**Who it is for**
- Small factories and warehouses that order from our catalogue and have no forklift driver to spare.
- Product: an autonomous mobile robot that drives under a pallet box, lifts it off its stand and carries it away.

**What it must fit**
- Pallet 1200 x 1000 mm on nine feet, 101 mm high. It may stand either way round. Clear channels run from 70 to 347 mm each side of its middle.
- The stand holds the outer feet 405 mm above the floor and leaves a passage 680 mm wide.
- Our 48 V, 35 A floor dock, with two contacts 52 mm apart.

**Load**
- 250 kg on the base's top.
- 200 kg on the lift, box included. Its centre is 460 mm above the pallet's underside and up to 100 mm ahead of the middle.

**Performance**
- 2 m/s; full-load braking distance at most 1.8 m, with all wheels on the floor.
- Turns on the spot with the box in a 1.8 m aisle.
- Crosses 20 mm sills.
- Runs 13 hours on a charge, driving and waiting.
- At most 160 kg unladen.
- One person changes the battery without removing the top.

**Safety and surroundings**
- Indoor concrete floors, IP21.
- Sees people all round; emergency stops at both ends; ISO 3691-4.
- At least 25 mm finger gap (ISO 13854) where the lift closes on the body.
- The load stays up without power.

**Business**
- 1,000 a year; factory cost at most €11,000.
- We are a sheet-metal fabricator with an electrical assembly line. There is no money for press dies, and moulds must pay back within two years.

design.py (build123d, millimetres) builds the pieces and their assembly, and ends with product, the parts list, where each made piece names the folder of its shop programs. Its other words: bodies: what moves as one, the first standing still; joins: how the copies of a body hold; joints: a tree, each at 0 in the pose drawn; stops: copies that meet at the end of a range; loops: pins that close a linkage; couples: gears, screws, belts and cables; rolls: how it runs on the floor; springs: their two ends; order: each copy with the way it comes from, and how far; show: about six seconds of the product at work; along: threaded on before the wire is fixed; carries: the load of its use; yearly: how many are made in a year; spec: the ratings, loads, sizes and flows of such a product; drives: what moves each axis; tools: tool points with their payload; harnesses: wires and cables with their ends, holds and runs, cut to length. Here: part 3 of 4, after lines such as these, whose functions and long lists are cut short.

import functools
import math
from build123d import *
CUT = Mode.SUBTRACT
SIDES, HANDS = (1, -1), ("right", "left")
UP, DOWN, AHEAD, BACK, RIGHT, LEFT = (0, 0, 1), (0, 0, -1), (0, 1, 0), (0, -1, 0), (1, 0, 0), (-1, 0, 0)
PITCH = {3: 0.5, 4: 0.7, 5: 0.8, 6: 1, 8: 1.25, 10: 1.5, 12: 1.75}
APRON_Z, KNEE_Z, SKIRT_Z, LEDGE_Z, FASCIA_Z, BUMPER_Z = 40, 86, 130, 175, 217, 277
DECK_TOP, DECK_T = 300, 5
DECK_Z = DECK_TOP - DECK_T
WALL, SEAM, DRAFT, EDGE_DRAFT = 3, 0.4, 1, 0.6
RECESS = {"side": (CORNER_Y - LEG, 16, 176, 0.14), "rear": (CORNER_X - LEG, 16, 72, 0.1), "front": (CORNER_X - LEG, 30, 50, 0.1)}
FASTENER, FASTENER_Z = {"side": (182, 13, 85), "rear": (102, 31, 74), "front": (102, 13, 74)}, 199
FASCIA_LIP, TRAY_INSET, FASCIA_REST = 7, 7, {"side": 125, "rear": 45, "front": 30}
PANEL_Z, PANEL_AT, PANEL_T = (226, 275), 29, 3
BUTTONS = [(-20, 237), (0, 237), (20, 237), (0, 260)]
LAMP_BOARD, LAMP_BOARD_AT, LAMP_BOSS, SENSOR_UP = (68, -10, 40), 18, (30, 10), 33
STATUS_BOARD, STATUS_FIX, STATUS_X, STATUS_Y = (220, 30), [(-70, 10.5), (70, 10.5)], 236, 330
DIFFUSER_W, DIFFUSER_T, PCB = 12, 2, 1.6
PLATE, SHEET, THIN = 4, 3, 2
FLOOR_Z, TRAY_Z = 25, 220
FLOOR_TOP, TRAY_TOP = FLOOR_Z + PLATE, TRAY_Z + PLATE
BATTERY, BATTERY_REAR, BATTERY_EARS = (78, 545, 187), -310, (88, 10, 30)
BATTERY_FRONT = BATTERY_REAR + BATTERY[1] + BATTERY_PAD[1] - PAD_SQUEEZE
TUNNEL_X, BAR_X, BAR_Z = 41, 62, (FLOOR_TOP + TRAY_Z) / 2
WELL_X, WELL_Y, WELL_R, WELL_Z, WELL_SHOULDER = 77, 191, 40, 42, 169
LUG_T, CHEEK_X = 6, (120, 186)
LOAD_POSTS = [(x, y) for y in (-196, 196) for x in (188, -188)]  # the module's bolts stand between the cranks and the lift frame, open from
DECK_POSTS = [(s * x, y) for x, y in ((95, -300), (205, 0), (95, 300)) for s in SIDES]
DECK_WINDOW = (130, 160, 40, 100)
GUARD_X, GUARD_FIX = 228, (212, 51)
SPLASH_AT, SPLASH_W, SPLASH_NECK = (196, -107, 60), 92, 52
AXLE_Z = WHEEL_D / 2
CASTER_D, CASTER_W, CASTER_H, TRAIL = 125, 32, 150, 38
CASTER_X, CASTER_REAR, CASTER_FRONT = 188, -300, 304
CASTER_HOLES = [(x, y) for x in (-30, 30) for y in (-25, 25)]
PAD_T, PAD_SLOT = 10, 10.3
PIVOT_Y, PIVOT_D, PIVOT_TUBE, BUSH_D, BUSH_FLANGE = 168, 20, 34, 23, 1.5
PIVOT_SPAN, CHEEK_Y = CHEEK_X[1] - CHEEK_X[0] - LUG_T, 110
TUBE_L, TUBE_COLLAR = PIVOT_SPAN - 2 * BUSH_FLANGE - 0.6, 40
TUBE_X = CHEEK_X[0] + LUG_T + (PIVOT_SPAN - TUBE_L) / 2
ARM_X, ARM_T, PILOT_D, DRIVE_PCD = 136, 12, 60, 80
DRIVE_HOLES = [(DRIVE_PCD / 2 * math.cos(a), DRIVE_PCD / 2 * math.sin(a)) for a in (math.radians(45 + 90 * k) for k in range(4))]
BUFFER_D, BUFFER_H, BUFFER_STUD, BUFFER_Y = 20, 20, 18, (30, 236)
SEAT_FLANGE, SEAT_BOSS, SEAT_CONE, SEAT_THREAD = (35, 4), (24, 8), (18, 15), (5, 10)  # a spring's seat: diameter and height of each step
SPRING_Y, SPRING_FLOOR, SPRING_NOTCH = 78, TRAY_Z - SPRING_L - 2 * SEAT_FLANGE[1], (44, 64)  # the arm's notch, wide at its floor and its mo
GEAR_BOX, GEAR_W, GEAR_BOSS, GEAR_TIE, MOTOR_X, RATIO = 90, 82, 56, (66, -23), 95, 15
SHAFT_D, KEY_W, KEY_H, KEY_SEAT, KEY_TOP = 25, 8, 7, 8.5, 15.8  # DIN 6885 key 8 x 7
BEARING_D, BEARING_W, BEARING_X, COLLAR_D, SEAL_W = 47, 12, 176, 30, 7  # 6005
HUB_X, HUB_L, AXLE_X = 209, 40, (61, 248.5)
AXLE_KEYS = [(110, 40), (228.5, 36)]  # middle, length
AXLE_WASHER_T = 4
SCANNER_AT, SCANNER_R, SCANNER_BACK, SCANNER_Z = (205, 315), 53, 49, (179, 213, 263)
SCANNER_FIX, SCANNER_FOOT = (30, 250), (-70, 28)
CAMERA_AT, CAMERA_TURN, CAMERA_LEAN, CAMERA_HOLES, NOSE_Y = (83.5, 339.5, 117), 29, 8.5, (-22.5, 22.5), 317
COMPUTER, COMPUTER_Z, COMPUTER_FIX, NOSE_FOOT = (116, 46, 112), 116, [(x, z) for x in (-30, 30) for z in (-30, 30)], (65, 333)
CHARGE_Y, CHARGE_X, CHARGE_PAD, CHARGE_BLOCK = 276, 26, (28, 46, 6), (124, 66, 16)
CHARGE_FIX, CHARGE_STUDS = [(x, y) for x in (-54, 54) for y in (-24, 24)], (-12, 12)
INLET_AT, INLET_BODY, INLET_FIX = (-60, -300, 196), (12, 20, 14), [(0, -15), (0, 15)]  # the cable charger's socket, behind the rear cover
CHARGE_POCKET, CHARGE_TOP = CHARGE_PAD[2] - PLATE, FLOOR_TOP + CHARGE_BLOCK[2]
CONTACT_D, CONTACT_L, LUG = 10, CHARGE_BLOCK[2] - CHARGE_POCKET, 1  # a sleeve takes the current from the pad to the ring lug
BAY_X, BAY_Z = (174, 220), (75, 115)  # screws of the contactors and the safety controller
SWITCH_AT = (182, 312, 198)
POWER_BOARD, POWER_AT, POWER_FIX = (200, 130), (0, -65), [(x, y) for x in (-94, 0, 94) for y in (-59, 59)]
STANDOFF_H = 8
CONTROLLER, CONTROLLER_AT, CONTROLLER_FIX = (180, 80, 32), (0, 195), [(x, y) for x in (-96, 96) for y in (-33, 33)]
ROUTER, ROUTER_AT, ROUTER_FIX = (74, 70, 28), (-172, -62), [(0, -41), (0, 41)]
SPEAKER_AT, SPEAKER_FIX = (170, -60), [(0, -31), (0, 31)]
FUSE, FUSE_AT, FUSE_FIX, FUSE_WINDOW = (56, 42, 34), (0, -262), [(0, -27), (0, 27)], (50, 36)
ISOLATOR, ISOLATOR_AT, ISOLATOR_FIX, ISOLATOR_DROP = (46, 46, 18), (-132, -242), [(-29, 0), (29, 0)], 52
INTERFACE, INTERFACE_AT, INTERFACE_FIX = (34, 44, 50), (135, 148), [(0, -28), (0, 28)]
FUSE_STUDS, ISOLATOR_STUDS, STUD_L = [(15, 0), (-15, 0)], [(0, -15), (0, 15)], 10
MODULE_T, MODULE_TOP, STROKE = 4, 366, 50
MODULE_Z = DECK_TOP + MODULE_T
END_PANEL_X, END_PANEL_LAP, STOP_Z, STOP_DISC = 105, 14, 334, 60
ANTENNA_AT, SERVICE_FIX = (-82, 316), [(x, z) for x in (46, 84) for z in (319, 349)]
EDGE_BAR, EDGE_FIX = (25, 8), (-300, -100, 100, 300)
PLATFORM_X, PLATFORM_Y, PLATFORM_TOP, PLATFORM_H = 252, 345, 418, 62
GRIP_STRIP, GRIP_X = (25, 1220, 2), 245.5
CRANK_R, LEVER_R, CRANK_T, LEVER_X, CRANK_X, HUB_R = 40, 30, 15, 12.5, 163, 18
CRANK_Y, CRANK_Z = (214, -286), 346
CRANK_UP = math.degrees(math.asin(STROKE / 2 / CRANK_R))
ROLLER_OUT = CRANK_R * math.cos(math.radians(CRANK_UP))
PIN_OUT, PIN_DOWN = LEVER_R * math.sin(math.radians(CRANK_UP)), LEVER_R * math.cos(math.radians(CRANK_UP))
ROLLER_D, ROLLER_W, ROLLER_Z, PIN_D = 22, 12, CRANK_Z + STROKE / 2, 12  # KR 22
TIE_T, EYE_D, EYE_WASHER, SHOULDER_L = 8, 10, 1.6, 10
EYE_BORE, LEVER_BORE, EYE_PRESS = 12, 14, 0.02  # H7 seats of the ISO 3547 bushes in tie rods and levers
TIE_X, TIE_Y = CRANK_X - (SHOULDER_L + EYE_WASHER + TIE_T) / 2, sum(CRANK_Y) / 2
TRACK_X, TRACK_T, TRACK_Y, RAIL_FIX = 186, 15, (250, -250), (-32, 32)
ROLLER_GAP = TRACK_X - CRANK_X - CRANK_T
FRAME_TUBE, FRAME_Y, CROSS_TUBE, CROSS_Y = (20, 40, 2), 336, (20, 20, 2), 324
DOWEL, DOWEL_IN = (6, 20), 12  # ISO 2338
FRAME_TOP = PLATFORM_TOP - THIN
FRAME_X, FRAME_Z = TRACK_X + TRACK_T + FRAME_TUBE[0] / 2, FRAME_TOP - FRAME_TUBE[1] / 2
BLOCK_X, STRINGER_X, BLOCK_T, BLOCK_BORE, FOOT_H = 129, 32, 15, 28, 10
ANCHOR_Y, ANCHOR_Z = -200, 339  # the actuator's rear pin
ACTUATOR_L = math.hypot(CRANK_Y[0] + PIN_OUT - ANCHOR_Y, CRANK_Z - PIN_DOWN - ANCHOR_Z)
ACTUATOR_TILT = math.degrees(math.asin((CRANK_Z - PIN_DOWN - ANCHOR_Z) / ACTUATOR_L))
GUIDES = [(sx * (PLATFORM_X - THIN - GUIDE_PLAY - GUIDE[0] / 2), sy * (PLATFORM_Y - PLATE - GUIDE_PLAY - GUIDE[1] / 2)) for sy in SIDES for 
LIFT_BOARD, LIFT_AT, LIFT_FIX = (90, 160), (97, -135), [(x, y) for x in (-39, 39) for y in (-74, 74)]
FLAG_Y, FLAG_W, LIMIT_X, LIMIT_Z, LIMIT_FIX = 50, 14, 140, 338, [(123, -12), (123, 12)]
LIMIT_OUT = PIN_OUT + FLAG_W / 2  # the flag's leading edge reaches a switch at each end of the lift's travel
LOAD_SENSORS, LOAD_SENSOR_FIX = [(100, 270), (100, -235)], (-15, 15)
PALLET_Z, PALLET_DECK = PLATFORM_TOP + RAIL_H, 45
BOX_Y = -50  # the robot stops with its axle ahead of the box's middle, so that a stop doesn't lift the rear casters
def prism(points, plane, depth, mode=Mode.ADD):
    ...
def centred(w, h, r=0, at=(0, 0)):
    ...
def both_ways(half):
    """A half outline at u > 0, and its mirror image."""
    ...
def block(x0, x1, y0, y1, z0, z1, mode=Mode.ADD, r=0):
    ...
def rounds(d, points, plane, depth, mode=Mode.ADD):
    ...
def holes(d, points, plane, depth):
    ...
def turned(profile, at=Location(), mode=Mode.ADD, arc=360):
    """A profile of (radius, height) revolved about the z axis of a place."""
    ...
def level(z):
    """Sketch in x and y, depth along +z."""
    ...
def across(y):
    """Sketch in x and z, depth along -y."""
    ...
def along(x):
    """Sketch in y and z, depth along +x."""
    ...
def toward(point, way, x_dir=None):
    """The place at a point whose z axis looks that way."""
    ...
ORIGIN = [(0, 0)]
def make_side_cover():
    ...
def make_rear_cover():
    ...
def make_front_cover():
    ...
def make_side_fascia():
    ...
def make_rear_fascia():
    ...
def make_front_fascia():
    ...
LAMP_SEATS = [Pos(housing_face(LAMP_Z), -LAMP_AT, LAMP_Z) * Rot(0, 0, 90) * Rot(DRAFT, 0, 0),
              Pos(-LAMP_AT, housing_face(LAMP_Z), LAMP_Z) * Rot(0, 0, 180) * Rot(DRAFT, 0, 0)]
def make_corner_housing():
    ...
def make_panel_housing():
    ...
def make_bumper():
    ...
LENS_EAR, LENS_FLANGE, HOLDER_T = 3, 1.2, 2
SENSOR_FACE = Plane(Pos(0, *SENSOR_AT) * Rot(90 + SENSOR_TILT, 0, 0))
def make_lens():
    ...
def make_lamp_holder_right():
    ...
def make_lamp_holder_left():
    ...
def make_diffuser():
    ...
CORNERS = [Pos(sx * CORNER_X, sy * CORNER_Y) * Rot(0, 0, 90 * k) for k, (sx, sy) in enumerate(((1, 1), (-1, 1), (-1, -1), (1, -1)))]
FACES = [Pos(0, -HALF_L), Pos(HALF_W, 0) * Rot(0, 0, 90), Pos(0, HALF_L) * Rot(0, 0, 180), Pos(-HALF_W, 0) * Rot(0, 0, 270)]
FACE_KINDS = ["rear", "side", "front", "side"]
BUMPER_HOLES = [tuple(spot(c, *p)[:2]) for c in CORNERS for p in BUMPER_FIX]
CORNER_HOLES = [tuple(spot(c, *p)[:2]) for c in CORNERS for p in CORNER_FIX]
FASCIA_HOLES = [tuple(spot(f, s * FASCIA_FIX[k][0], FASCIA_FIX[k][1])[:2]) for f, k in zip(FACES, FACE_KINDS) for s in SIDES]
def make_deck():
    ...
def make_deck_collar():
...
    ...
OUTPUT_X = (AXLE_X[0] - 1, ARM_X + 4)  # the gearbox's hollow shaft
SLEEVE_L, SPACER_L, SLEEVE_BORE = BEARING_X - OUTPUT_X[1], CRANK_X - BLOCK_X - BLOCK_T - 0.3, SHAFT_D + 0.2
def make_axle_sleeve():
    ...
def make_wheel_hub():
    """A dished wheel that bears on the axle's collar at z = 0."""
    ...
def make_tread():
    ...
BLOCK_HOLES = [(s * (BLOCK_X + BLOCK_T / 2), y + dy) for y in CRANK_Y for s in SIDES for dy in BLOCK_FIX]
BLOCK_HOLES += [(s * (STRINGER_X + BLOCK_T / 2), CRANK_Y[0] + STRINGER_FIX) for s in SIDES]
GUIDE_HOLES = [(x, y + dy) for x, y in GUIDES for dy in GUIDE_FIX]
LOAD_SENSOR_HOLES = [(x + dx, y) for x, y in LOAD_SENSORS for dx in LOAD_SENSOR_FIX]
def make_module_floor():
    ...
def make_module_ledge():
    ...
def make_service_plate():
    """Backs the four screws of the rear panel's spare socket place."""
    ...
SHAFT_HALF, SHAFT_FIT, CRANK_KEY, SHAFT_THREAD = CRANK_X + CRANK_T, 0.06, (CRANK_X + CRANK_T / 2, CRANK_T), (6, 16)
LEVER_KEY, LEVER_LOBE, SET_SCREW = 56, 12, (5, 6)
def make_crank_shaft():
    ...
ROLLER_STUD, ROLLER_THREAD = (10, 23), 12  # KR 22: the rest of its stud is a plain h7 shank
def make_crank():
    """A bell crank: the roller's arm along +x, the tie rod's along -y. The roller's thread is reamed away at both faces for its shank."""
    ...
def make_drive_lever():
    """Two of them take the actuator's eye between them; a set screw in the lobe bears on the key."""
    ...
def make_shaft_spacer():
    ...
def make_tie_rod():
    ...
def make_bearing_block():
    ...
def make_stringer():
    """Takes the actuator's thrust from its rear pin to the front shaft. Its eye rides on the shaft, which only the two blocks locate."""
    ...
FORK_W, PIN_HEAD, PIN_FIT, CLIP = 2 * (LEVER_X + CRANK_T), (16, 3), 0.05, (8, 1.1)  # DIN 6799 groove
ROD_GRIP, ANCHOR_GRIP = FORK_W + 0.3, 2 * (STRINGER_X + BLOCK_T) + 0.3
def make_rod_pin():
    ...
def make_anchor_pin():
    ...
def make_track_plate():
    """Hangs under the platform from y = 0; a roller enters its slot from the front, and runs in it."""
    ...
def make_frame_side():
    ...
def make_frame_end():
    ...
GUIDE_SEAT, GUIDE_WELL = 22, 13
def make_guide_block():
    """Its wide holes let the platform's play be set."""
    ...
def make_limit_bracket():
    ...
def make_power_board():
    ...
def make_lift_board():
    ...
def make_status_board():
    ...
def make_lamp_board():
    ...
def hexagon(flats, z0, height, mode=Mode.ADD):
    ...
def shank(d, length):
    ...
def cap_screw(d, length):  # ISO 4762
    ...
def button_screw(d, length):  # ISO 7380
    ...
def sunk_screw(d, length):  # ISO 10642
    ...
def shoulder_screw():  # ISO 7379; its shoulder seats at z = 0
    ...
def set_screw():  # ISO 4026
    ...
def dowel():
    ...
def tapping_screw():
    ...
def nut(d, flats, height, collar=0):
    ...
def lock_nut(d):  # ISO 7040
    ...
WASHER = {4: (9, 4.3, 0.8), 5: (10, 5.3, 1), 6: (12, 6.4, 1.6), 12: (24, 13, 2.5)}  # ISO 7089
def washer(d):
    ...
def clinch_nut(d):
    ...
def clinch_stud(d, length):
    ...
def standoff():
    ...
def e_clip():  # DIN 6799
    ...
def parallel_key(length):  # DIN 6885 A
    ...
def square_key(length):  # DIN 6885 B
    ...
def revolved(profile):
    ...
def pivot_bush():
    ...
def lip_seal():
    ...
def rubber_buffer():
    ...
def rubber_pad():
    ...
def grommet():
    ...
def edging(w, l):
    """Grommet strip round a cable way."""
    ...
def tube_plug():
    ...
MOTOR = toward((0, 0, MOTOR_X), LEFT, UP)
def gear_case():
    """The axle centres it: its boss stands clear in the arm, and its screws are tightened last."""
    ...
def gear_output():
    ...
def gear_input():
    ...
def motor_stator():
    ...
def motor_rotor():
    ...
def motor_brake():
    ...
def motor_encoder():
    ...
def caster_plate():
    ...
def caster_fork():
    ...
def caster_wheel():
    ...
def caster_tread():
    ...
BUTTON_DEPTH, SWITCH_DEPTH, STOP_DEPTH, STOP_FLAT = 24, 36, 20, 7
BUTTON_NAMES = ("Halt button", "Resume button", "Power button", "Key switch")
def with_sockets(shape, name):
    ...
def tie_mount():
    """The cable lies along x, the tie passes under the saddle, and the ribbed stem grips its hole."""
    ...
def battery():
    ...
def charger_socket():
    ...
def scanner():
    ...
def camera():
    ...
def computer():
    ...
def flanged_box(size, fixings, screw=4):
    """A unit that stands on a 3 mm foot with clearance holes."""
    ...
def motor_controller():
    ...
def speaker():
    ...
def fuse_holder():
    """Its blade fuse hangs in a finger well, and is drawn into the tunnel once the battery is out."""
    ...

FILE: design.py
def isolator():
    """It hangs through the tray, and its knob faces whoever takes the rear cover off."""
    w, l, h = ISOLATOR
    face, middle = across(-l / 2), w / 2 - ISOLATOR_DROP
    with BuildPart() as part:
        add(flanged_box(ISOLATOR, ISOLATOR_FIX))
        rounds(5, ISOLATOR_STUDS, level(h), STUD_L)
        prism(centred(w, l, 3), level(0), -ISOLATOR_DROP)
        rounds(38, [(0, middle)], face, 6)
        prism(centred(9, 36, 3, (0, middle)), face, 22)
    return part.part


CONTACTOR, SAFETY_UNIT = (44, 72, 64), (90, 78, 64)


def bay_unit(size, xs):
    """Its back lies on the wheel well at y = 0."""
    w, d, h = size
    with BuildPart() as part:
        prism([(0, -h / 2), (d - 10, -h / 2), (d, 10 - h / 2), (d, h / 2 - 10), (d - 10, h / 2), (0, h / 2)], along(-w / 2), w)
        for k in range(1, round(w / 15)):
            block(15 * k - w / 2 - 1, 15 * k - w / 2 + 1, d - 2, d, -h, h, CUT)
        holes(4, [(x, s * (BAY_Z[1] - BAY_Z[0]) / 2) for x in xs for s in SIDES], across(9), 9)
    return part.part


def panel_device(thread, depth, head):
    """The panel's face is z = 0, and the body lies below."""
    return revolved([(0, -depth), (thread / 2 - 1, -depth), (thread / 2 - 1, -10), (thread / 2, -10), (thread / 2, 0), *head])


def push_button():
    return panel_device(16, BUTTON_DEPTH, [(9, 0), (9, 1.5), (7.5, 2.5), (6, 2.5), (6, 2), (5.5, 2), (5.5, 3), (0, 3)])


def turn_switch(thread, depth, bezel, grip):
    with BuildPart() as part:
        add(panel_device(thread, depth, [(bezel / 2, 0), (bezel / 2, 4, 1), (0, 4)]))
        prism(both_ways([(bezel / 2 - 2, 3), (bezel / 2 - 2, 4 + grip, 4)]), along(-1.5), 3)
    return part.part


def buzzer():
    return panel_device(22, SWITCH_DEPTH, [(14, 0), (14, 5, 1.5), (2, 5), (2, 2), (0, 2)])

def stop_button():
    with BuildPart() as part:
        add(panel_device(22, STOP_DEPTH, [(14, 0), (14, 6), (10, 6), (10, 12), (16, 15), (16, 25, 4), (0, 26)]))
        block(-12, -STOP_FLAT, -12, 12, -STOP_DEPTH, -10, CUT)
    return part.part


def cover_latch():
    return revolved([(0, 11), (12, 11, 2), (12, 3), (14, 3), (14, 0), (2.5, 0), *shank(5, 11)])


def antenna():
    with BuildPart() as part:
        turned([(0, -9), (3.17, -9), (3.17, 0), (5, 0), (5, 18, 2), (0, 18)])
        turned([(0, 0), (4, 0), (3, 46, 2), (0, 46)], Pos(0, 0, 12) * Rot(0, 0, 15) * Rot(-90, 0, 0))
    return part.part


def proximity_sensor():
    """The chip on its carrier lies against the holder's slanted face, on a bent header."""
    carrier = SENSOR_FACE.offset(-HOLDER_T - 0.2)
    with BuildPart() as part:
        prism(centred(18, 12), carrier, -PCB)
        prism(centred(4.9, 2.5), carrier, 1.6)
        holes(1.2, [(-1.4, 0), (1.4, 0)], carrier.offset(1.4), 1)
        prism(centred(12.7, 2.5, at=(0, SENSOR_UP)), across(LAMP_BOARD_AT), 3)  # without the pins' ends
    return part.part


ACTUATOR_D, ACTUATOR_TUBE, ACTUATOR_ROD, ACTUATOR_STACK = 52, 36, 25, (20, 205, 330)  # motor and gears, then the screw's tube


def actuator_body():
    """Its y runs from the rear pin toward the rod."""
    (start, gears, end), half = ACTUATOR_STACK, STRINGER_X - 0.5
    with BuildPart() as part:
        rounds(24, ORIGIN, along(-half), 2 * half)
        block(-20, 20, 0, start, -10, 10)
        turned([(0, start), (ACTUATOR_D / 2, start, 3), (ACTUATOR_D / 2, gears, 3), (ACTUATOR_TUBE / 2, gears), (ACTUATOR_TUBE / 2, end), (0, end)], toward((0, 0, 0), AHEAD))
        holes(ACTUATOR_ROD + 0.1, ORIGIN, across(end), end - gears - 5)
        holes(PIN_D, ORIGIN, along(-half), 2 * half)
    return part.part


def actuator_rod():
    """The eye is its origin, and the flat neck passes under the front shaft."""
    half = LEVER_X - 0.5
    with BuildPart() as part:
        rounds(ACTUATOR_ROD, ORIGIN, across(-50), 125)
        block(-half, half, -52, 0, -7, 7)
        rounds(22, ORIGIN, along(-half), 2 * half)
        holes(PIN_D, ORIGIN, along(-half), 2 * half)
    return part.part


def roller_stud():
    with BuildPart() as part:
        end = ROLLER_GAP + ROLLER_W + 0.2
        turned([(0, -CRANK_T), (5, -CRANK_T), (5, 0), (10, 0), (10, ROLLER_GAP), (6, ROLLER_GAP), (6, end), (8, end), (8, end + 0.8), (0, end + 0.8)])
        hexagon(5, end - 4, 5, CUT)
    return part.part


def limit_sensor():
    """Its rear nut bears on the bracket at z = 0."""
    with BuildPart() as part:
        rounds(8, ORIGIN, level(-16), 30)
        hexagon(13, -4, 4)
    return part.part


LOAD_SENSOR = (18, 30, 40)


# Where the copies stand

def copies(shape, places):
    return [place * shape for place in places]


def on_level(points, z, way=UP):
    return [toward((x, y, z), way) for x, y in points]


def upright(x, y=0, z=0, turn=0):
    """For a plate sketched in the robot's y and z, whose thickness begins at x."""
    return Pos(0, y, z) * along(x).location * Rot(0, 0, turn)


def either_side(x, t, y=0, z=0, turn=0):
    return [upright(x, y, z, turn), upright(-x - t, y, z, turn)]


def pad_places(y):
    return [Pos(CASTER_X, y, CASTER_H), Pos(-CASTER_X, y, CASTER_H + PAD_T) * Rot(0, 180, 0)]


def outward(x, y, z, x_dir=AHEAD):
    return [toward((s * x, y, z), (s, 0, 0), x_dir) for s in SIDES]


def on_axle(x):
    return outward(x, 0, AXLE_Z)


CASTERS = [Pos(s * CASTER_X, y) for y in (CASTER_FRONT, CASTER_REAR) for s in SIDES]
CASTER_WHEELS = [c * toward((0, -TRAIL, CASTER_D / 2), RIGHT) for c in CASTERS]
MOTORS = [place * MOTOR for place in on_axle(0)]
SPRING_SEATS = on_level(SPRING_HOLES, SPRING_FLOOR) + on_level(SPRING_HOLES, TRAY_Z, DOWN)  # on the arms, under the tray
SPRING_ENDS = [seat * Pos(0, 0, SEAT_FLANGE[1]) for seat in SPRING_SEATS]
LAMPS = [c * seat for c in CORNERS for seat in LAMP_SEATS]
LAMP_BOARDS = [lamp * across(LAMP_BOARD_AT + PCB).location for lamp in LAMPS]
STATUS_BOARDS = [light * Pos(0, 0, DIFFUSER_T) for light in STATUS_LIGHTS]
POWER_PLACE, LIFT_PLACE = Pos(*POWER_AT, TRAY_TOP + STANDOFF_H), Pos(*LIFT_AT, MODULE_Z + STANDOFF_H)
COVER_SEATS = [f * toward((s * FASTENER[k][0], FASTENER[k][2], FASTENER_Z), BACK, RIGHT) for f, k in zip(FACES, FACE_KINDS) for s in (-1, 1)]
COVER_LUGS = [COVER_SEATS[k] * Pos(0, 0, -WALL - LUG_T) for k in (0, 1, 2, 4, 5, 7)]
PANEL_SEATS = [PANEL * toward((x, 0, z), BACK, RIGHT) for x, z in BUTTONS]
SWITCH_SEATS = [b * toward((0, 0, SWITCH_AT[2]), BACK, RIGHT) for b in SWITCH_BRACKETS]
END_PANELS = [h * Pos(0, -END_PANEL_Y) for h in HALVES]  # rear, front
STOP_SEATS = [p * toward((0, 0, STOP_Z), BACK, RIGHT) for p in END_PANELS]
ANTENNA_SEAT = END_PANELS[0] * toward((ANTENNA_AT[0], 0, ANTENNA_AT[1]), BACK, RIGHT)
INLET = toward(INLET_AT, BACK, RIGHT)
BAY_MIDDLE = sum(BAY_Z) / 2
KEY_WAY = (0, math.cos(math.radians(CRANK_UP)), math.sin(math.radians(CRANK_UP)))
LEVERS = either_side(LEVER_X, CRANK_T, CRANK_Y[0], CRANK_Z, CRANK_UP)
ACTUATOR = Pos(0, ANCHOR_Y, ANCHOR_Z) * Rot(ACTUATOR_TILT, 0, 0)
PIN_Z, ROD_PIN_Y = CRANK_Z - PIN_DOWN, CRANK_Y[0] + PIN_OUT
ROLLERS = [place for y in CRANK_Y for place in outward(CRANK_X + CRANK_T, y + ROLLER_OUT, ROLLER_Z)]
EYES = [p for y in CRANK_Y for p in outward(-CRANK_X, y + PIN_OUT, PIN_Z)[::-1]]
LIMITS = [toward((LIMIT_X - THIN, FLAG_Y + s * LIMIT_OUT, LIMIT_Z), RIGHT) for s in SIDES]
UNITS = {"Battery": [Pos(0, BATTERY_REAR, FLOOR_TOP)], "Charger socket": [INLET], "Camera": CAMERAS, "Computer": [Pos(0, NOSE_Y - SHEET, COMPUTER_Z)], "Motor controller": [Pos(*CONTROLLER_AT, TRAY_TOP)],
         "Router": [Pos(*ROUTER_AT, TRAY_TOP)], "Top interface": [Pos(*at, TRAY_TOP) for at in INTERFACES], "Safety controller": [Pos(-sum(BAY_X) / 2, -WELL_Y, BAY_MIDDLE)],
         "Contactor": [Pos(x, -WELL_Y, BAY_MIDDLE) for x in BAY_X], "Speaker": [Pos(*SPEAKER_AT, TRAY_TOP)], "Brake release switch": SWITCH_SEATS[:1], "Buzzer": SWITCH_SEATS[1:],
         "Stop button": [p * Pos(0, 0, 1) for p in STOP_SEATS], **{name: [seat] for name, seat in zip(BUTTON_NAMES, PANEL_SEATS)}}
STUDS = [(x, y, TRAY_TOP + size[2]) for size, at, studs in ((FUSE, FUSE_AT, FUSE_STUDS), (ISOLATOR, ISOLATOR_AT, ISOLATOR_STUDS)) for x, y in about(at, studs)]


def units(name, shape):
    return copies(with_sockets(shape, name), UNITS[name])


def mounts_on(copy, z, **rows):
    """Tie mounts on a level face, by the cable that they hold: x, y and the cable's bearing."""
    return {f"{name} {n}": (copy, Pos(x, y, z) * Rot(0, 0, turn)) for name, row in rows.items() for n, (x, y, turn) in enumerate(row, 1)}


GEAR_TOP = AXLE_Z + GEAR_BOX / 2
MOUNTS = {
    **mounts_on("Gear case-1", GEAR_TOP, right_sensing=[(*GEAR_TIE, 90)]),
    **mounts_on("Gear case-2", GEAR_TOP, left_sensing=[(-GEAR_TIE[0], GEAR_TIE[1], 90)]),
    "battery riser": ("Tunnel wall-1", toward((TUNNEL_X + SHEET, *BATTERY_RISER), RIGHT, UP)),
    "charge riser": ("Battery stop-1", toward((0, BATTERY_FRONT + SHEET, BAR_Z), AHEAD, UP)),
    "safety riser": ("Well rear left-1", toward((-SAFETY_RISER[0], -WELL_Y, SAFETY_RISER[1]), AHEAD, UP)),
    **mounts_on("Tray-1", TRAY_TOP, battery=[(-24, -185, 90)], charge=[(-14, 85, 90)], contactors=[(92, -180, 0)], drives=[(12, 85, 90)],
                right_motor=[(78, 92, 90)], right_feedback=[(57, 92, 90)], left_motor=[(-78, 92, 90)], left_feedback=[(-57, 92, 90)],
                right_brake=[(106, 92, 90)], left_brake=[(-106, 92, 90)],
                control=[(35, 85, 90)], computer=[(-36, 85, 90)], network=[(-108, 143, 90), (-116, 215, 85)], front_scanner=[(-136, 62, 125), (-163, 150, 90)], front_network=[(-184, 128, 90)],
                rear_scanner=[(128, -220, 125)], rear_network=[(65, -215, 0), (-125, -196, 165)], panel=[(-195, -305, 45), (-132, -301, 15), (-66, -234, 85), (-80, -175, 70)],
                buzzer=[(180, 100, 100), (166, 215, 90)], top_power=[(132, 65, 90)], top_signals=[(160, 30, 90)],
                lights=[(sx * 234, sy * 165, 90) for sx, sy in ((1, -1), (1, 1), (-1, 1), (-1, -1))]),
    **mounts_on("Module floor-1", MODULE_Z, lift_power=[(81, 30, 90)], lift_signals=[(102, -18, 90), (102, 60, 90)],
                front=[(42, 373, 160), *[(60, y, 90) for y in (280, 195, 90, -15)]],
                rear_stop=[(-42, -373, 160), (-35, -288, 35), (45, -256, 35)], antenna=[(-106, 60, 90), (-106, -60, 90), (-106, -180, 90), (-90, -292, 100)]),
    **{f"inlet {n}": ("Tunnel wall-2", toward((-TUNNEL_X - SHEET, *at), LEFT, AHEAD)) for n, at in enumerate(INLET_TIES, 1)},
}

if __name__ == "__main__":
    m4x8, m4x10 = button_screw(4, 8), button_screw(4, 10)
    assembly = Compound(children=[
        Pos(0, 0, FLOOR_Z) * make_floor_plate(),  # Floor plate-1
        *copies(make_tunnel_wall(), [Pos(0, 0, BAR_Z), Pos(0, 0, BAR_Z) * Rot(0, 180, 0)]),  # Tunnel wall
        Pos(0, 0, BAR_Z) * across(BATTERY_FRONT + SHEET).location * make_battery_stop(),  # Battery stop-1
        HALVES[0] * make_well_front_right(),  # Well front right-1
        HALVES[0] * make_well_front_left(),  # Well front left-1
        HALVES[1] * make_well_rear_right(),  # Well rear right-1
        HALVES[1] * make_well_rear_left(),  # Well rear left-1
        *copies(make_caster_shelf(), pad_places(CASTER_REAR)),  # Caster shelf
        *copies(make_pivot_cheek(), [p for x in CHEEK_X for p in either_side(x, LUG_T)]),  # Pivot cheek
        Pos(0, 0, TRAY_Z) * make_tray(),  # Tray-1
        *copies(make_cover_lug(), COVER_LUGS),  # Cover lug
        *copies(make_load_post(), on_level(LOAD_POSTS, TRAY_TOP)),  # Load post
        *copies(make_deck_post(), on_level(DECK_POSTS, TRAY_TOP)),  # Deck post
        *copies(make_bulkhead(), [across(CHEEK_Y).location, Rot(0, 0, 180) * across(LUG_T - CHEEK_Y).location]),  # Bulkhead
        *copies(make_sill(), HALVES),  # Sill
        *copies(make_splash_guard(), [Pos(s * SPLASH_AT[0], 0) for s in SIDES]),  # Splash guard
        *copies(rubber_buffer(), on_level(BUFFER_HOLES, TRAY_Z)),  # Buffer
        *copies(lock_nut(6), on_level(BUFFER_HOLES, TRAY_TOP)),  # Buffer nut
        *copies(grommet(), on_level(GROMMETS, TRAY_Z)),  # Grommet
        *[Pos(*at, TRAY_Z) * edging(w, l) for at, w, l in MOTOR_WAYS],  # Motor edging
        *[Pos(*at, TRAY_Z) * edging(w, l) for at, w, l in BAY_WAYS],  # Bay edging
        Pos(*NOSE_WAY[0], TRAY_Z) * edging(*NOSE_WAY[1:]),  # Nose edging-1
        *copies(clinch_nut(5), [toward((s * BAR_X, BATTERY_REAR + SHEET, BAR_Z), AHEAD) for s in SIDES]),  # Bar nut
        *copies(rubber_pad(), [toward((s * 24, BATTERY_FRONT, BAR_Z), AHEAD) for s in SIDES]),  # Battery pad
        *copies(make_bogie_arm(), either_side(ARM_X, ARM_T)),  # Bogie arm
        *copies(make_caster_pad(), pad_places(CASTER_FRONT)),  # Caster pad
        *copies(make_pivot_tube(), outward(TUBE_X, PIVOT_Y, AXLE_Z)),  # Pivot tube
        *copies(pivot_bush(), outward(TUBE_X + TUBE_L, PIVOT_Y, AXLE_Z) + outward(-TUBE_X, PIVOT_Y, AXLE_Z)[::-1]),  # Pivot bush
        *copies(make_pivot_pin(), outward(-CHEEK_X[1] - LUG_T, PIVOT_Y, AXLE_Z)[::-1]),  # Pivot pin
        *copies(washer(12), outward(-CHEEK_X[0], PIVOT_Y, AXLE_Z)[::-1]),  # Pivot washer
        *copies(lock_nut(12), outward(WASHER[12][2] - CHEEK_X[0], PIVOT_Y, AXLE_Z)[::-1]),  # Pivot nut
        *copies(make_spring_seat(), SPRING_SEATS),  # Spring seat
        *copies(button_screw(SEAT_THREAD[0], 20), [seat * Pos(0, 0, SEAT_CONE[1]) for seat in SPRING_SEATS]),  # Seat screw
        *copies(make_bogie_spring(), SPRING_ENDS[:2]),  # Bogie spring
        *copies(gear_case(), on_axle(0)),  # Gear case
        *copies(gear_output(), on_axle(0)),  # Gear output
        *copies(gear_input(), MOTORS),  # Gear input
        *copies(motor_stator(), MOTORS),  # Motor stator
        *copies(motor_rotor(), MOTORS),  # Motor rotor
        *copies(motor_brake(), MOTORS),  # Motor brake
        *copies(motor_encoder(), MOTORS),  # Motor encoder
        *copies(make_axle_housing(), on_axle(ARM_X + ARM_T)),  # Axle housing
        *copies(cap_screw(6, 30), [p * Pos(*h) for p in on_axle(ARM_X + ARM_T + HOUSING_FLANGE[1]) for h in DRIVE_HOLES]),  # Drive screw
        *copies(make_axle(), on_axle(0)),  # Axle
        *copies(make_axle_sleeve(), on_axle(OUTPUT_X[1])),  # Axle sleeve
        *copies(bushing(32, SHAFT_D, BEARING_W, 0), on_axle(BEARING_X + BEARING_W) + on_axle(BEARING_X)),  # Bearing inner ring
        *copies(bushing(BEARING_D, 32.1, BEARING_W, 0), on_axle(BEARING_X + BEARING_W) + on_axle(BEARING_X)),  # Bearing outer ring
        *copies(lip_seal(), on_axle(COLLAR_X)),  # Lip seal
        *copies(parallel_key(AXLE_KEYS[0][1]), on_axle(AXLE_KEYS[0][0])),  # Gear key
        *copies(parallel_key(AXLE_KEYS[1][1]), on_axle(AXLE_KEYS[1][0])),  # Hub key
        *copies(make_wheel_hub(), on_axle(HUB_X)),  # Wheel hub
        *copies(make_tread(), on_axle(HUB_X)),  # Tread
        *copies(bushing(35, 8.4, AXLE_WASHER_T, 0), on_axle(HUB_X + HUB_L) + on_axle(-OUTPUT_X[0])[::-1]),  # Axle washer
        *copies(button_screw(8, 20), on_axle(HUB_X + HUB_L + AXLE_WASHER_T) + on_axle(AXLE_WASHER_T - OUTPUT_X[0])[::-1]),  # Axle screw
        *copies(caster_plate(), CASTERS),  # Caster plate
        *copies(caster_fork(), CASTERS),  # Caster fork
        *copies(caster_wheel(), CASTER_WHEELS),  # Caster wheel
        *copies(caster_tread(), CASTER_WHEELS),  # Caster tread
        *copies(cap_screw(8, 12), [c * p for c in CASTERS for p in on_level(CASTER_HOLES, CASTER_H - 3, DOWN)]),  # Caster screw
        *copies(make_wheel_guard(), HALVES),  # Wheel guard
        *copies(m4x10, [toward((sx * GUARD_FIX[0], sy * (WELL_Y + PLATE), GUARD_FIX[1]), (0, sy, 0)) for sy in SIDES for sx in SIDES]),  # Guard screw
        *copies(clinch_nut(4), [toward((sx * GUARD_FIX[0], sy * (WELL_Y - THIN), GUARD_FIX[1]), (0, -sy, 0)) for sy in SIDES for sx in SIDES]),  # Guard nut
        Pos(0, CHARGE_Y, FLOOR_Z) * make_charge_block(),  # Charge block-1
        *copies(make_charge_pad(), [Pos(s * CHARGE_X, CHARGE_Y, FLOOR_Z) for s in SIDES]),  # Charge pad
        *copies(make_contact_sleeve(), [Pos(s * CHARGE_X, CHARGE_Y + CHARGE_STUDS[1], FLOOR_TOP + CHARGE_POCKET) for s in SIDES]),  # Contact sleeve
        *copies(washer(5), on_level(both_sides([(CHARGE_X, CHARGE_Y + CHARGE_STUDS[0])]), CHARGE_TOP)),  # Pad washer
        *copies(button_screw(5, 20), [Pos(s * CHARGE_X, CHARGE_Y + y, CHARGE_TOP + under) for s in SIDES for y, under in zip(CHARGE_STUDS, (WASHER[5][2], LUG))]),  # Pad screw
        *copies(washer(4), on_level(about((0, CHARGE_Y), CHARGE_FIX), CHARGE_TOP)),  # Charge block washer
        *copies(button_screw(4, 20), on_level(about((0, CHARGE_Y), CHARGE_FIX), CHARGE_TOP + WASHER[4][2])),  # Charge block screw
        INLET * Pos(0, 0, -PLATE) * make_socket_lug(),  # Socket lug-1
        *units("Charger socket", charger_socket()),  # Charger socket
        *copies(button_screw(3, 8), [INLET * Pos(*p, SHEET) for p in INLET_FIX]),  # Socket screw
        Pos() * make_nose_bracket(),  # Nose bracket-1
        *copies(sunk_screw(4, 8), on_level(both_sides([NOSE_FOOT]), FLOOR_Z, DOWN)),  # Nose screw
        *units("Computer", computer()),  # Computer
        *copies(m4x8, [toward((x, NOSE_Y, COMPUTER_Z + z), AHEAD) for x, z in COMPUTER_FIX]),  # Computer screw
        *units("Camera", camera()),  # Camera
        *copies(button_screw(3, 6), [c * toward((0, -SHEET, z), BACK) for c in CAMERAS for z in CAMERA_HOLES]),  # Camera screw
        *units("Contactor", bay_unit(CONTACTOR, [0])),  # Contactor
        *units("Safety controller", bay_unit(SAFETY_UNIT, [s * (BAY_X[1] - BAY_X[0]) / 2 for s in SIDES])),  # Safety controller
        *copies(m4x10, [toward((s * x, -WELL_Y - PLATE, z), BACK) for s in SIDES for x in BAY_X for z in BAY_Z]),  # Bay screw
        *copies(standoff(), on_level(about(POWER_AT, POWER_FIX), TRAY_TOP) + on_level(about(LIFT_AT, LIFT_FIX), MODULE_Z)),  # Standoff
        POWER_PLACE * make_power_board(),  # Power board-1
        LIFT_PLACE * make_lift_board(),  # Lift board-1
        *copies(button_screw(3, 6), [POWER_PLACE * Pos(*p, PCB) for p in POWER_FIX] + [LIFT_PLACE * Pos(*p, PCB) for p in LIFT_FIX]),  # Board screw
        *units("Motor controller", motor_controller()),  # Motor controller
        *units("Router", flanged_box(ROUTER, ROUTER_FIX)),  # Router
        *units("Speaker", speaker()),  # Speaker
        Pos(*FUSE_AT, TRAY_TOP) * fuse_holder(),  # Main fuse-1
        Pos(*ISOLATOR_AT, TRAY_TOP) * isolator(),  # Disconnect switch-1
        *copies(lock_nut(5), [Pos(x, y, z + LUG) for x, y, z in STUDS]),  # Stud nut
        *copies(tie_mount(), [place for _, place in MOUNTS.values()]),  # Tie mount
        *units("Top interface", flanged_box(INTERFACE, INTERFACE_FIX)),  # Top interface
        *copies(m4x8, on_level(UNIT_HOLES, TRAY_TOP + SHEET)),  # Unit screw
        *copies(make_scanner_bracket(), SCANNERS),  # Scanner bracket
        *copies(scanner(), SCANNERS),  # Scanner
        *copies(button_screw(5, 10), [p * toward((-SCANNER_BACK - SHEET, s * SCANNER_FIX[0], SCANNER_FIX[1]), LEFT) for p in SCANNERS for s in SIDES]),  # Scanner screw
        *copies(m4x8, on_level(SCANNER_HOLES, TRAY_TOP + SHEET)),  # Scanner foot screw
        *copies(make_diffuser(), STATUS_LIGHTS),  # Diffuser
        *copies(make_status_board(), STATUS_BOARDS),  # Status board
        *copies(button_screw(3, 8), [b * Pos(*p, PCB) for b in STATUS_BOARDS for p in STATUS_FIX]),  # Status screw
        *copies(make_switch_bracket(), SWITCH_BRACKETS),  # Switch bracket
        *copies(m4x10, on_level(placed(SWITCH_BRACKETS, SWITCH_FOOT), TRAY_TOP)),  # Switch bracket screw
        *copies(clinch_nut(4), on_level(placed(SWITCH_BRACKETS, SWITCH_FOOT), TRAY_Z - THIN, DOWN)),  # Switch bracket nut
        *units("Brake release switch", turn_switch(22, SWITCH_DEPTH, 28, 12)),  # Brake release switch
        *units("Buzzer", buzzer()),  # Buzzer
        *copies(bushing(28, 22, 5, 0), [p * Pos(0, 0, -THIN - 5) for p in SWITCH_SEATS + STOP_SEATS]),  # Switch ring
        PANEL * make_button_panel(),  # Button panel-1
        *copies(make_fascia_rest(), [f * upright(s * FASCIA_REST[k] - LUG_T / 2, RECESS[k][1]) for f, k in zip(FACES, FACE_KINDS) for s in SIDES]),  # Fascia rest
        *units("Halt button", push_button()),  # Halt button
        *units("Resume button", push_button()),  # Resume button
        *units("Power button", push_button()),  # Power button
        *units("Key switch", turn_switch(16, BUTTON_DEPTH, 18, 11)),  # Key switch
        *copies(bushing(19, 16, 4, 0), [p * Pos(0, 0, -PANEL_T - 4) for p in PANEL_SEATS]),  # Button ring
        *copies(make_corner_housing(), [CORNERS[k] for k in (0, 1, 3)]),  # Corner housing
        CORNERS[2] * make_panel_housing(),  # Panel housing-1
        *copies(make_lens(), LAMPS),  # Lens
        *copies(make_lamp_holder_right(), LAMPS[0::2]),  # Lamp holder right
        *copies(make_lamp_holder_left(), LAMPS[1::2]),  # Lamp holder left
        *copies(make_lamp_board(), LAMP_BOARDS),  # Lamp board
        *copies(proximity_sensor(), LAMPS),  # Proximity sensor
        *copies(tapping_screw(), [lamp * toward((s * LAMP_BOSS[0], LAMP_BOARD_AT + PCB, LAMP_BOSS[1]), AHEAD) for lamp in LAMPS for s in SIDES]),  # Lamp screw
        FACES[0] * make_rear_fascia(),  # Rear fascia-1
        FACES[2] * make_front_fascia(),  # Front fascia-1
        *copies(make_side_fascia(), FACES[1::2]),  # Side fascia
        *copies(m4x8, on_level(CORNER_HOLES + FASCIA_HOLES, FASCIA_Z, DOWN)),  # Fascia screw
        *units("Battery", battery()),  # Battery
        Pos(0, 0, BAR_Z) * across(BATTERY_REAR).location * make_battery_bar(),  # Battery bar-1
        *copies(cap_screw(5, 10), [toward((s * BAR_X, BATTERY_REAR - PLATE, BAR_Z), BACK) for s in SIDES]),  # Bar screw
        FACES[0] * make_rear_cover(),  # Rear cover-1
        FACES[2] * make_front_cover(),  # Front cover-1
        *copies(make_side_cover(), FACES[1::2]),  # Side cover
        *copies(cover_latch(), COVER_SEATS[:2]),  # Cover knob
        *copies(button_screw(5, 10), COVER_SEATS[2:]),  # Cover screw
        Pos(0, 0, DECK_Z) * make_deck(),  # Deck-1
        *copies(make_deck_collar(), [Pos(x, y, DECK_TOP) for x, y in both_sides([DECK_WINDOW[:2]])]),  # Deck collar
        *copies(make_bumper(), CORNERS),  # Bumper

        *copies(m4x8, on_level(BUMPER_HOLES, DECK_Z - WALL, DOWN)),  # Bumper screw
        *copies(sunk_screw(5, 12), on_level(DECK_POSTS, DECK_TOP)),  # Deck screw
        Pos(0, 0, DECK_TOP) * make_module_floor(),  # Module floor-1
        *copies(make_module_wall(), [h * Pos(0, 0, MODULE_Z) for h in HALVES]),  # Module wall
        END_PANELS[0] * make_rear_panel(),  # Rear panel-1
        END_PANELS[1] * make_front_panel(),  # Front panel-1
        *copies(make_module_ledge(), [h * Pos(EDGE_X, 0, MODULE_TOP - EDGE_BAR[1] - MODULE_T) for h in HALVES]),  # Module ledge
        *copies(make_module_cap(), [h * Pos(0, 0, MODULE_TOP - THIN) for h in HALVES]),  # Module cap
        *copies(cap_screw(8, 25), on_level(LOAD_POSTS, MODULE_Z)),  # Module bolt
        *copies(make_edge_bar(), [h * Pos(EDGE_X, 0, MODULE_TOP - EDGE_BAR[1]) for h in HALVES]),  # Edge bar
        *copies(sunk_screw(4, 12), on_level([(s * EDGE_X, y) for s in SIDES for y in EDGE_FIX], MODULE_TOP)),  # Edge screw
        *copies(side_wiper(), [h * Pos(0, 0, MODULE_TOP) for h in HALVES]),  # Side wiper
        *copies(end_wiper(), [h * Pos(0, 0, MODULE_TOP) for h in HALVES]),  # End wiper
        END_PANELS[0] * make_service_plate(),  # Service plate-1
        *copies(button_screw(3, 6), [END_PANELS[0] * toward((x, 0, z), BACK) for x, z in SERVICE_FIX]),  # Service screw
        *copies(bushing(STOP_DISC, 22.3, 1, 0), STOP_SEATS),  # Stop disc
        *units("Stop button", stop_button()),  # Stop button
        ANTENNA_SEAT * antenna(),  # Antenna-1
        ANTENNA_SEAT * Pos(0, 0, -THIN - 2) * nut(6.34, 8, 2),  # Antenna nut-1
        *copies(make_crank_shaft(), [upright(0, y, CRANK_Z, CRANK_UP) for y in CRANK_Y]),  # Crank shaft
        upright(0, CRANK_Y[0], CRANK_Z, CRANK_UP) * square_key(LEVER_KEY),  # Lever key-1
        *copies(make_drive_lever(), LEVERS),  # Drive lever
        *copies(bushing(LEVER_BORE + EYE_PRESS, PIN_D, CRANK_T, 0.3), [p * Pos(0, -LEVER_R) for p in LEVERS]),  # Lever bush
        *copies(set_screw(), [p * toward((KEY_SEAT + KEY_H + SET_SCREW[1], 0, CRANK_T / 2), RIGHT) for p in LEVERS]),  # Lever screw
        *copies(make_stringer(), either_side(STRINGER_X, BLOCK_T, CRANK_Y[0], CRANK_Z)),  # Stringer
        *copies(make_bearing_block(), [p for y in CRANK_Y for p in either_side(BLOCK_X, BLOCK_T, y, CRANK_Z)]),  # Bearing block
        *copies(bushing(BLOCK_BORE + 0.04, SHAFT_D, BLOCK_T, 0.4), [p for x, y in ((BLOCK_X, CRANK_Y[0]), (BLOCK_X, CRANK_Y[1]), (STRINGER_X, CRANK_Y[0])) for p in either_side(x, BLOCK_T, y, CRANK_Z)]),  # Shaft bush
        *copies(clinch_stud(6, 25), on_level(BLOCK_HOLES, DECK_TOP)),  # Block stud
        *copies(washer(6), on_level(BLOCK_HOLES, MODULE_Z + FOOT_H)),  # Block washer
        *copies(lock_nut(6), on_level(BLOCK_HOLES, MODULE_Z + FOOT_H + WASHER[6][2])),  # Block nut
        *copies(make_shaft_spacer(), [p for y in CRANK_Y for p in outward(CRANK_X - SPACER_L, y, CRANK_Z)]),  # Shaft spacer
        *copies(square_key(CRANK_KEY[1]), [p for y in CRANK_Y for p in outward(CRANK_KEY[0], y, CRANK_Z, KEY_WAY)]),  # Crank key
        *copies(make_crank(), [p for y in CRANK_Y for p in either_side(CRANK_X, CRANK_T, y, CRANK_Z, CRANK_UP)]),  # Crank
        *copies(bushing(30, 6.4, 1.5, 0), [p for y in CRANK_Y for p in outward(SHAFT_HALF, y, CRANK_Z)]),  # Crank washer
        *copies(button_screw(6, 12), [p for y in CRANK_Y for p in outward(SHAFT_HALF + 1.5, y, CRANK_Z)]),  # Crank screw
        *copies(roller_stud(), ROLLERS),  # Roller stud
        *copies(bushing(ROLLER_D, 12.05, ROLLER_W), [p * Pos(0, 0, ROLLER_GAP + 0.1) for p in ROLLERS]),  # Roller
        *copies(make_tie_rod(), either_side(TIE_X, TIE_T, TIE_Y + PIN_OUT, PIN_Z)),  # Tie rod
        *copies(bushing(EYE_BORE + EYE_PRESS, EYE_D, TIE_T, 0.3), [p for y in CRANK_Y for p in either_side(TIE_X, TIE_T, y + PIN_OUT, PIN_Z)]),  # Eye bush
        *copies(bushing(18, 10.5, EYE_WASHER, 0), EYES),  # Eye washer
        *copies(shoulder_screw(), EYES),  # Shoulder screw
        ACTUATOR * actuator_body(),  # Actuator-1
        ACTUATOR * Pos(0, ACTUATOR_L) * actuator_rod(),  # Actuator rod-1
        toward((-FORK_W / 2, ROD_PIN_Y, PIN_Z), RIGHT) * make_rod_pin(),  # Rod pin-1
        toward((-STRINGER_X - BLOCK_T, ANCHOR_Y, ANCHOR_Z), RIGHT) * make_anchor_pin(),  # Anchor pin-1
        *copies(e_clip(), [toward((ROD_GRIP - FORK_W / 2, ROD_PIN_Y, PIN_Z), RIGHT, BACK), toward((ANCHOR_GRIP - STRINGER_X - BLOCK_T, ANCHOR_Y, ANCHOR_Z), RIGHT, BACK)]),  # Pin clip
        *copies(make_guide_block(), [Pos(*at, MODULE_Z) for at in GUIDES]),  # Guide block
        *copies(clinch_stud(5, 35), on_level(GUIDE_HOLES, DECK_TOP)),  # Guide stud
        *copies(washer(5), on_level(GUIDE_HOLES, MODULE_Z + GUIDE_SEAT)),  # Guide washer
        *copies(lock_nut(5), on_level(GUIDE_HOLES, MODULE_Z + GUIDE_SEAT + WASHER[5][2])),  # Guide nut
        Pos(0, FLAG_Y) * make_limit_bracket(),  # Limit bracket-1
        *copies(limit_sensor(), LIMITS),  # End switch
        *copies(nut(8, 13, 4), [p * Pos(0, 0, THIN) for p in LIMITS]),  # End switch nut
        *copies(flanged_box(LOAD_SENSOR, [(x, 0) for x in LOAD_SENSOR_FIX], 3), [Pos(*at, MODULE_Z) for at in LOAD_SENSORS]),  # Load sensor
        *copies(button_screw(3, 5), on_level(about((0, FLAG_Y), LIMIT_FIX), MODULE_Z + THIN)),  # Limit screw
        *copies(button_screw(3, 6), on_level(LOAD_SENSOR_HOLES, MODULE_Z + SHEET)),  # Sensor screw
        *copies(make_track_plate(), [p for y in TRACK_Y for p in either_side(TRACK_X, TRACK_T, y, FRAME_TOP)]),  # Track plate
        *copies(make_frame_side(), [Pos(s * FRAME_X, 0, FRAME_Z) * Rot(0, 0, 90) for s in SIDES]),  # Frame side
        *copies(make_frame_end(), [Pos(0, s * CROSS_Y, FRAME_TOP - CROSS_TUBE[1] / 2) for s in SIDES]),  # Frame end
        *copies(dowel(), on_level(both_sides(RAIL_DOWELS), FRAME_TOP - DOWEL_IN)),  # Platform dowel
        *copies(tube_plug(), [toward((sx * FRAME_X, sy * FRAME_Y, FRAME_Z), (0, sy, 0), RIGHT) for sy in SIDES for sx in SIDES]),  # Tube plug
        *copies(make_platform_end(), [h * Pos(0, 0, PLATFORM_TOP) * across(PLATE - PLATFORM_Y).location for h in HALVES]),  # Platform end
        Pos(0, 0, PLATFORM_TOP) * make_platform(),  # Platform-1
        *copies(sensor_window(), on_level(LOAD_SENSORS, PLATFORM_TOP)),  # Sensor window
        *copies(access_plug(), on_level(LOAD_POSTS, PLATFORM_TOP)),  # Access plug
        *copies(make_rail(), [h * Pos(0, 0, PLATFORM_TOP) for h in HALVES]),  # Rail
        *copies(grip_strip(), [h * Pos(GRIP_X, 0, PALLET_Z) for h in HALVES]),  # Grip strip
        *copies(rail_curtain(), [h * Pos(0, 0, PLATFORM_TOP) * place for h in HALVES for place in RELIEFS]),  # Rail curtain
        *copies(button_screw(6, 16), on_level([(s * x, y) for s in SIDES for x, y in RAIL_HOLES], PLATFORM_TOP + SHEET)),  # Rail screw
        Pos(0, BOX_Y, PALLET_Z) * make_pallet(),  # Pallet-1
        Pos(0, BOX_Y, PALLET_Z + PALLET_DECK) * make_sleeve(),  # Box sleeve-1
    ])


# The product

STEEL, STRONG, ALUMINIUM, PLASTIC = "mild steel S235", "structural steel S355", "aluminium 6061-T6", "PC-ABS"
BLACK, GREY, DARK, ZINC = "#232426 paint", "#4c525a plastic", "black plastic", "zinc steel"


def made(material, finish, *names):
    return {n: {"folder": n.lower().replace(" ", "_"), "material": material, "finish": finish} for n in names}


def standard(size, *names, **more):
    return {n: {"bought": size, **more} for n in names}


def unit(name, finish, grams, threads=(), **more):
    return {"bought": name, "finish": finish, "grams": grams, **({"threads": list(threads)} if threads else {}), **more}


def thread(d, start, end, male=False, pitch=None):
    return {"male": male, "d": d, "pitch": pitch or PITCH[d], "from": list(start), "to": list(end)}


def stem(d, z0, z1, pitch=None, male=True):
    return [thread(d, (0, 0, z0), (0, 0, z1), male, pitch)]


def stud_threads(points, z):
    return [thread(5, (x, y, z), (x, y, z + STUD_L), True) for x, y in points]


def some(name, *numbers):
    return [f"{name}-{n}" for n in numbers]


def every(name, count, first=1):
    return some(name, *range(first, first + count))


def each(number, *names):
    return [f"{n}-{number}" for n in names]


DRIVE_UNIT = "brushless gear motor 48 V 500 W with 15:1 bevel planetary gearbox, 1.5 Nm spring brake 24 V and encoder with Hall tracks and a second, separate 24 V pick-up"
CASTER_UNIT = "swivel castor 125 x 32, 150 kg, double ball race, plate 77 x 67, with foot guard"
ACTUATOR_UNIT = "in-line linear actuator 52 mm, 48 V 200 W 6 kN, planetary gears and self-locking lead screw, 50 mm stroke"
ROLLER_UNIT = "stud track roller KR 22, M10 x 1, with 8 mm spacing collar"
BAY_THREADS = [(z - BAY_MIDDLE) for z in BAY_Z]

pieces = {
    **made(STRONG, BLACK, "Floor plate", "Tunnel wall", "Battery stop", "Well front right", "Well front left", "Well rear right", "Well rear left", "Caster shelf",
           "Pivot cheek", "Bulkhead", "Sill", "Tray", "Cover lug", "Socket lug", "Fascia rest", "Button panel", "Bogie arm",
           "Caster pad", "Module floor", "Module ledge", "Track plate", "Platform", "Platform end"),
    **made(STEEL, BLACK, "Load post", "Deck post", "Pivot tube", "Nose bracket", "Scanner bracket", "Switch bracket", "Module wall", "Rear panel", "Front panel",
           "Module cap", "Service plate", "Frame side", "Frame end", "Splash guard"),
    **made(STRONG, "#3a3b3c paint", "Rail"),
    **made(STRONG, "blackened steel", "Crank shaft", "Drive lever", "Crank"),
    **made(STRONG, ZINC, "Battery bar", "Tie rod"),
    **made(STEEL, ZINC, "Wheel guard", "Limit bracket", "Axle sleeve"),
    **made("steel C45", "blackened steel", "Pivot pin", "Axle", "Rod pin", "Anchor pin"),
    **made(ALUMINIUM, "aluminium", "Deck", "Axle housing", "Edge bar", "Stringer", "Bearing block"),
    **made("ductile iron", BLACK, "Wheel hub"),
    **made("TPU", "#23406e plastic", "Tread"),
    **made("acetal (POM)", DARK, "Charge block", "Guide block", "Shaft spacer"),
    **made("copper", "nickel", "Charge pad", "Contact sleeve"),
    **made(PLASTIC, GREY, "Side cover", "Rear cover", "Front cover", "Side fascia", "Rear fascia", "Front fascia", "Corner housing", "Panel housing"),
    **made(PLASTIC, "#33363a plastic", "Lamp holder right", "Lamp holder left"),
    **made(PLASTIC, DARK, "Bumper", "Deck collar"),
    **made("PC", "white plastic", "Lens", "Diffuser"),
    **made("FR4", "green plastic", "Power board", "Lift board", "Lamp board", "Status board"),
    **made(STEEL, ZINC, "Spring seat"),
    **made("spring steel", "blackened steel", "Bogie spring"),
    # Screws in metal threads, and the rollers' studs, go in with medium threadlocker, which no join names
    # Those that pass through PC or PC-ABS (covers, fascias, corner housings, bumpers, diffusers) have a dry nylon patch instead
    **standard("ISO7380 M3x5", "Limit screw"),
    **standard("ISO7380 M3x6", "Camera screw", "Board screw", "Service screw", "Sensor screw"),
    **standard("ISO7380 M3x8", "Status screw", "Socket screw"),
    **standard("ISO7380 M4x8", "Computer screw", "Unit screw", "Bumper screw", "Fascia screw", "Scanner foot screw"),
    **standard("ISO7380 M4x10", "Bay screw", "Guard screw", "Switch bracket screw"),
    **standard("ISO7380 M4x20", "Charge block screw"),
    **standard("ISO7380 M5x10", "Scanner screw", "Cover screw"),
    **standard("ISO7380 M5x20", "Pad screw", "Seat screw"),
    **standard("ISO7380 M6x12", "Crank screw"),
    **standard("ISO7380 M6x16", "Rail screw"),
    **standard("ISO7380 M8x20", "Axle screw"),
    **standard("ISO4762 M5x10", "Bar screw"),
    **standard("ISO4762 M6x30", "Drive screw"),
    **standard("ISO4762 M8x12", "Caster screw"),
    **standard("ISO4762 M8x25", "Module bolt"),
    **standard("ISO10642 M4x8", "Nose screw"),
    **standard("ISO10642 M4x12", "Edge screw"),
    **standard("ISO10642 M5x12", "Deck screw"),
    **standard("ISO4026 M5x6", "Lever screw"),
    **standard("ISO2338 6x20", "Platform dowel"),
    **standard("TAPPING 2.9x9.5", "Lamp screw"),
    **standard("STUD M5x35", "Guide stud"),
    **standard("STUD M6x25", "Block stud"),
    **standard("CLINCH M4", "Guard nut", "Switch bracket nut"),
    **standard("CLINCH M5", "Bar nut"),
    **standard("ISO7040 M5", "Stud nut", "Guide nut"),
    **standard("ISO7040 M6", "Block nut", "Buffer nut"),
    **standard("ISO7089 M4", "Charge block washer"),
    **standard("ISO7089 M5", "Guide washer", "Pad washer"),
    **standard("ISO7089 M6", "Block washer"),
    **standard("FOOT 20x3", "Battery pad"),
    **standard("ISO7089 M12", "Pivot washer"),
    **standard("ISO7040 M12", "Pivot nut"),
    **standard("ISO4035 M8x1", "End switch nut"),
    **standard("DIN6799 8", "Pin clip"),
    **standard("BEARING 6005", "Bearing inner ring", "Bearing outer ring"),
    "Eye washer": unit("small washer ISO 7092 10.5 x 18 x 1.6", ZINC, 2),
    "Axle washer": unit("shaft end washer 8.4 x 35 x 4, hardened and tempered to 350 HV", ZINC, 28),
    "Crank washer": unit("large washer 6.4 x 30 x 1.5", ZINC, 8),
    "Gear key": unit("parallel key DIN 6885 A 8 x 7 x 40", "steel", 17),
    "Hub key": unit("parallel key DIN 6885 A 8 x 7 x 36", "steel", 15),
    "Crank key": unit("parallel key DIN 6885 B 8 x 7 x 15", "steel", 6),
    "Lever key": unit("parallel key DIN 6885 B 8 x 7 x 56", "steel", 24),
    "Shoulder screw": unit("shoulder screw ISO 7379 10 x 10, M8", "blackened steel", 20, stem(8, 0, -13)),
    "Standoff": unit("hexagon spacer M3 x 8, male and female", "brass", 2, stem(3, 0, -4) + stem(3, STANDOFF_H, 1.5, male=False)),
    "Pivot bush": unit("flanged polymer plain bearing 20 x 23 x 21.5", "grey plastic", 4, material="PA6"),
    "Shaft bush": unit("wrapped PTFE-lined plain bearing 25 x 28 x 15", "bronze", 14, material="bronze"),
    "Lever bush": unit("wrapped PTFE-lined plain bearing 12 x 14 x 15", "bronze", 4, material="bronze"),
    "Eye bush": unit("wrapped PTFE-lined plain bearing 10 x 12 x 8", "bronze", 2, material="bronze"),
    "Lip seal": unit("radial shaft seal 30 x 47 x 7 NBR", "black rubber", 12, material="rubber NBR"),  # drawn as fitted
    "Buffer": unit("rubber buffer 20 x 20 with M6 x 18 stud", "black rubber", 16, stem(6, 0, BUFFER_STUD), material="rubber NR"),
    "Grommet": unit("open grommet for a 26 mm hole in 4 mm sheet", "black rubber", 2, material="rubber EPDM"),
    **{f"{way} edging": unit(f"grommet strip for 4 mm sheet, cut to {length}", "black rubber", round(length / 70), material="rubber EPDM") for way, length in (("Motor", 251), ("Bay", 179), ("Nose", 363))},
    "Tube plug": unit("ribbed plug for box tube 40 x 20 x 2", DARK, 4, material="LDPE"),  # its ribs are drawn as they lie bent
    "Tie mount": unit("push-in cable tie mount 19 x 19 with fir-tree stem for a 6 mm hole", DARK, 0.8, material="PA6"),  # its ribs are drawn as they lie bent
    "Grip strip": unit("anti-slip rubber strip 25 x 2, cut to 1220", "black rubber", 75, material="rubber NBR"),
    "Rail curtain": unit("soft rubber strip 50 x 1, cut to 96", "dark grey rubber", 6, material="rubber NBR"),
    "Side wiper": unit("self-adhesive V lip seal 7 x 3.5 with slip coat, cut to 696", "black rubber", 8, material="rubber EPDM"),
    "End wiper": unit("self-adhesive wiper strip 15 x 1 with slip coat, cut to 503", "black rubber", 9, material="rubber EPDM"),
    "Access plug": unit("blanking grommet for a 14 mm hole in 2 mm sheet", "black rubber", 0.6, material="rubber EPDM"),
    "Sensor window": unit("flat clear panel window for an 11 mm hole", "clear", 0.5, material="PC"),
    "Gear case": unit(DRIVE_UNIT, "aluminium", 1900, [thread(6, (x, y, ARM_X), (x, y, ARM_X - 14)) for x, y in DRIVE_HOLES]),
    "Gear output": unit(DRIVE_UNIT, "steel", 750),
    "Gear input": unit(DRIVE_UNIT, "steel", 300),
    "Motor stator": unit(DRIVE_UNIT, "black paint", 1700),
    "Motor rotor": unit(DRIVE_UNIT, "steel", 700),
    "Motor brake": unit(DRIVE_UNIT, ZINC, 600),
    "Motor encoder": unit(DRIVE_UNIT, DARK, 80),
    "Caster plate": unit(CASTER_UNIT, "black paint", 200),
    "Caster fork": unit(CASTER_UNIT, "black paint", 650),
    "Caster wheel": unit(CASTER_UNIT, DARK, 300),
    "Caster tread": unit(CASTER_UNIT, "#666663 plastic", 120),
    "Actuator": unit(ACTUATOR_UNIT, "aluminium", 2900),
    "Actuator rod": unit(ACTUATOR_UNIT, "stainless steel", 500),
    "Roller stud": unit(ROLLER_UNIT, "steel", 28, stem(ROLLER_STUD[0], ROLLER_THREAD - CRANK_T, -CRANK_T, 1)),
    "Roller": unit(ROLLER_UNIT, "steel", 20),
    "Battery": unit("lithium NMC battery 47.7 V 36 Ah with BMS protection, isolated CAN and a thermistor", DARK, 13000),
    "Scanner": unit("safety laser scanner 275 degrees with two pairs of field inputs, 24 V 4 W", DARK, 670,
                    [thread(5, (-SCANNER_BACK, s * SCANNER_FIX[0], SCANNER_FIX[1]), (9 - SCANNER_BACK, s * SCANNER_FIX[0], SCANNER_FIX[1])) for s in SIDES]),
    "Camera": unit("stereo depth camera 90 x 25 x 25, USB 5 V 3 W", DARK, 72, [thread(3, (0, 0, z), (0, 5, z)) for z in CAMERA_HOLES]),
    "Proximity sensor": unit("time-of-flight sensor VL53L1X on an 18 x 12 carrier with five-pin header, 3.3 V", DARK, 0.8),
    "Computer": unit("fanless computer 24 V 30 W", "dark grey paint", 900, [thread(4, (x, 0, z), (x, -8, z)) for x, z in COMPUTER_FIX]),
    "Router": unit("dual-band router with four ports 24 V 5 W", "aluminium", 180),
    "Motor controller": unit("two-channel brushless motor controller 48 V 2 x 35 A with isolated 24 V logic supply", "aluminium", 550),
    "Safety controller": unit("safety controller 24 V 5 W with test pulses, encoder inputs, PNP safety outputs and CAN", "#2b2b2b plastic", 400,
                              [thread(4, (x - sum(BAY_X) / 2, 0, z), (x - sum(BAY_X) / 2, 9, z)) for x in BAY_X for z in BAY_THREADS]),
    "Contactor": unit("single-pole DC contactor 60 V 100 A with mirror contact, coil 24 V 3 W", "dark grey plastic", 380, [thread(4, (0, 0, z), (0, 9, z)) for z in BAY_THREADS]),
    "Main fuse": unit("MAXI blade fuse 58 V 50 A in a bulkhead holder with M5 studs", DARK, 60, stud_threads(FUSE_STUDS, FUSE[2])),
    "Disconnect switch": unit("battery disconnect switch 60 V 100 A with M5 studs", "red plastic", 180, stud_threads(ISOLATOR_STUDS, ISOLATOR[2])),
    "Charger socket": unit("flanged XT60 panel socket with leads, 60 V 30 A", "#e8b424 plastic", 12),
    "Top interface": unit("feed-through connector block, Mini-Fit, Micro-Fit and SMA, 9 A", DARK, 60),
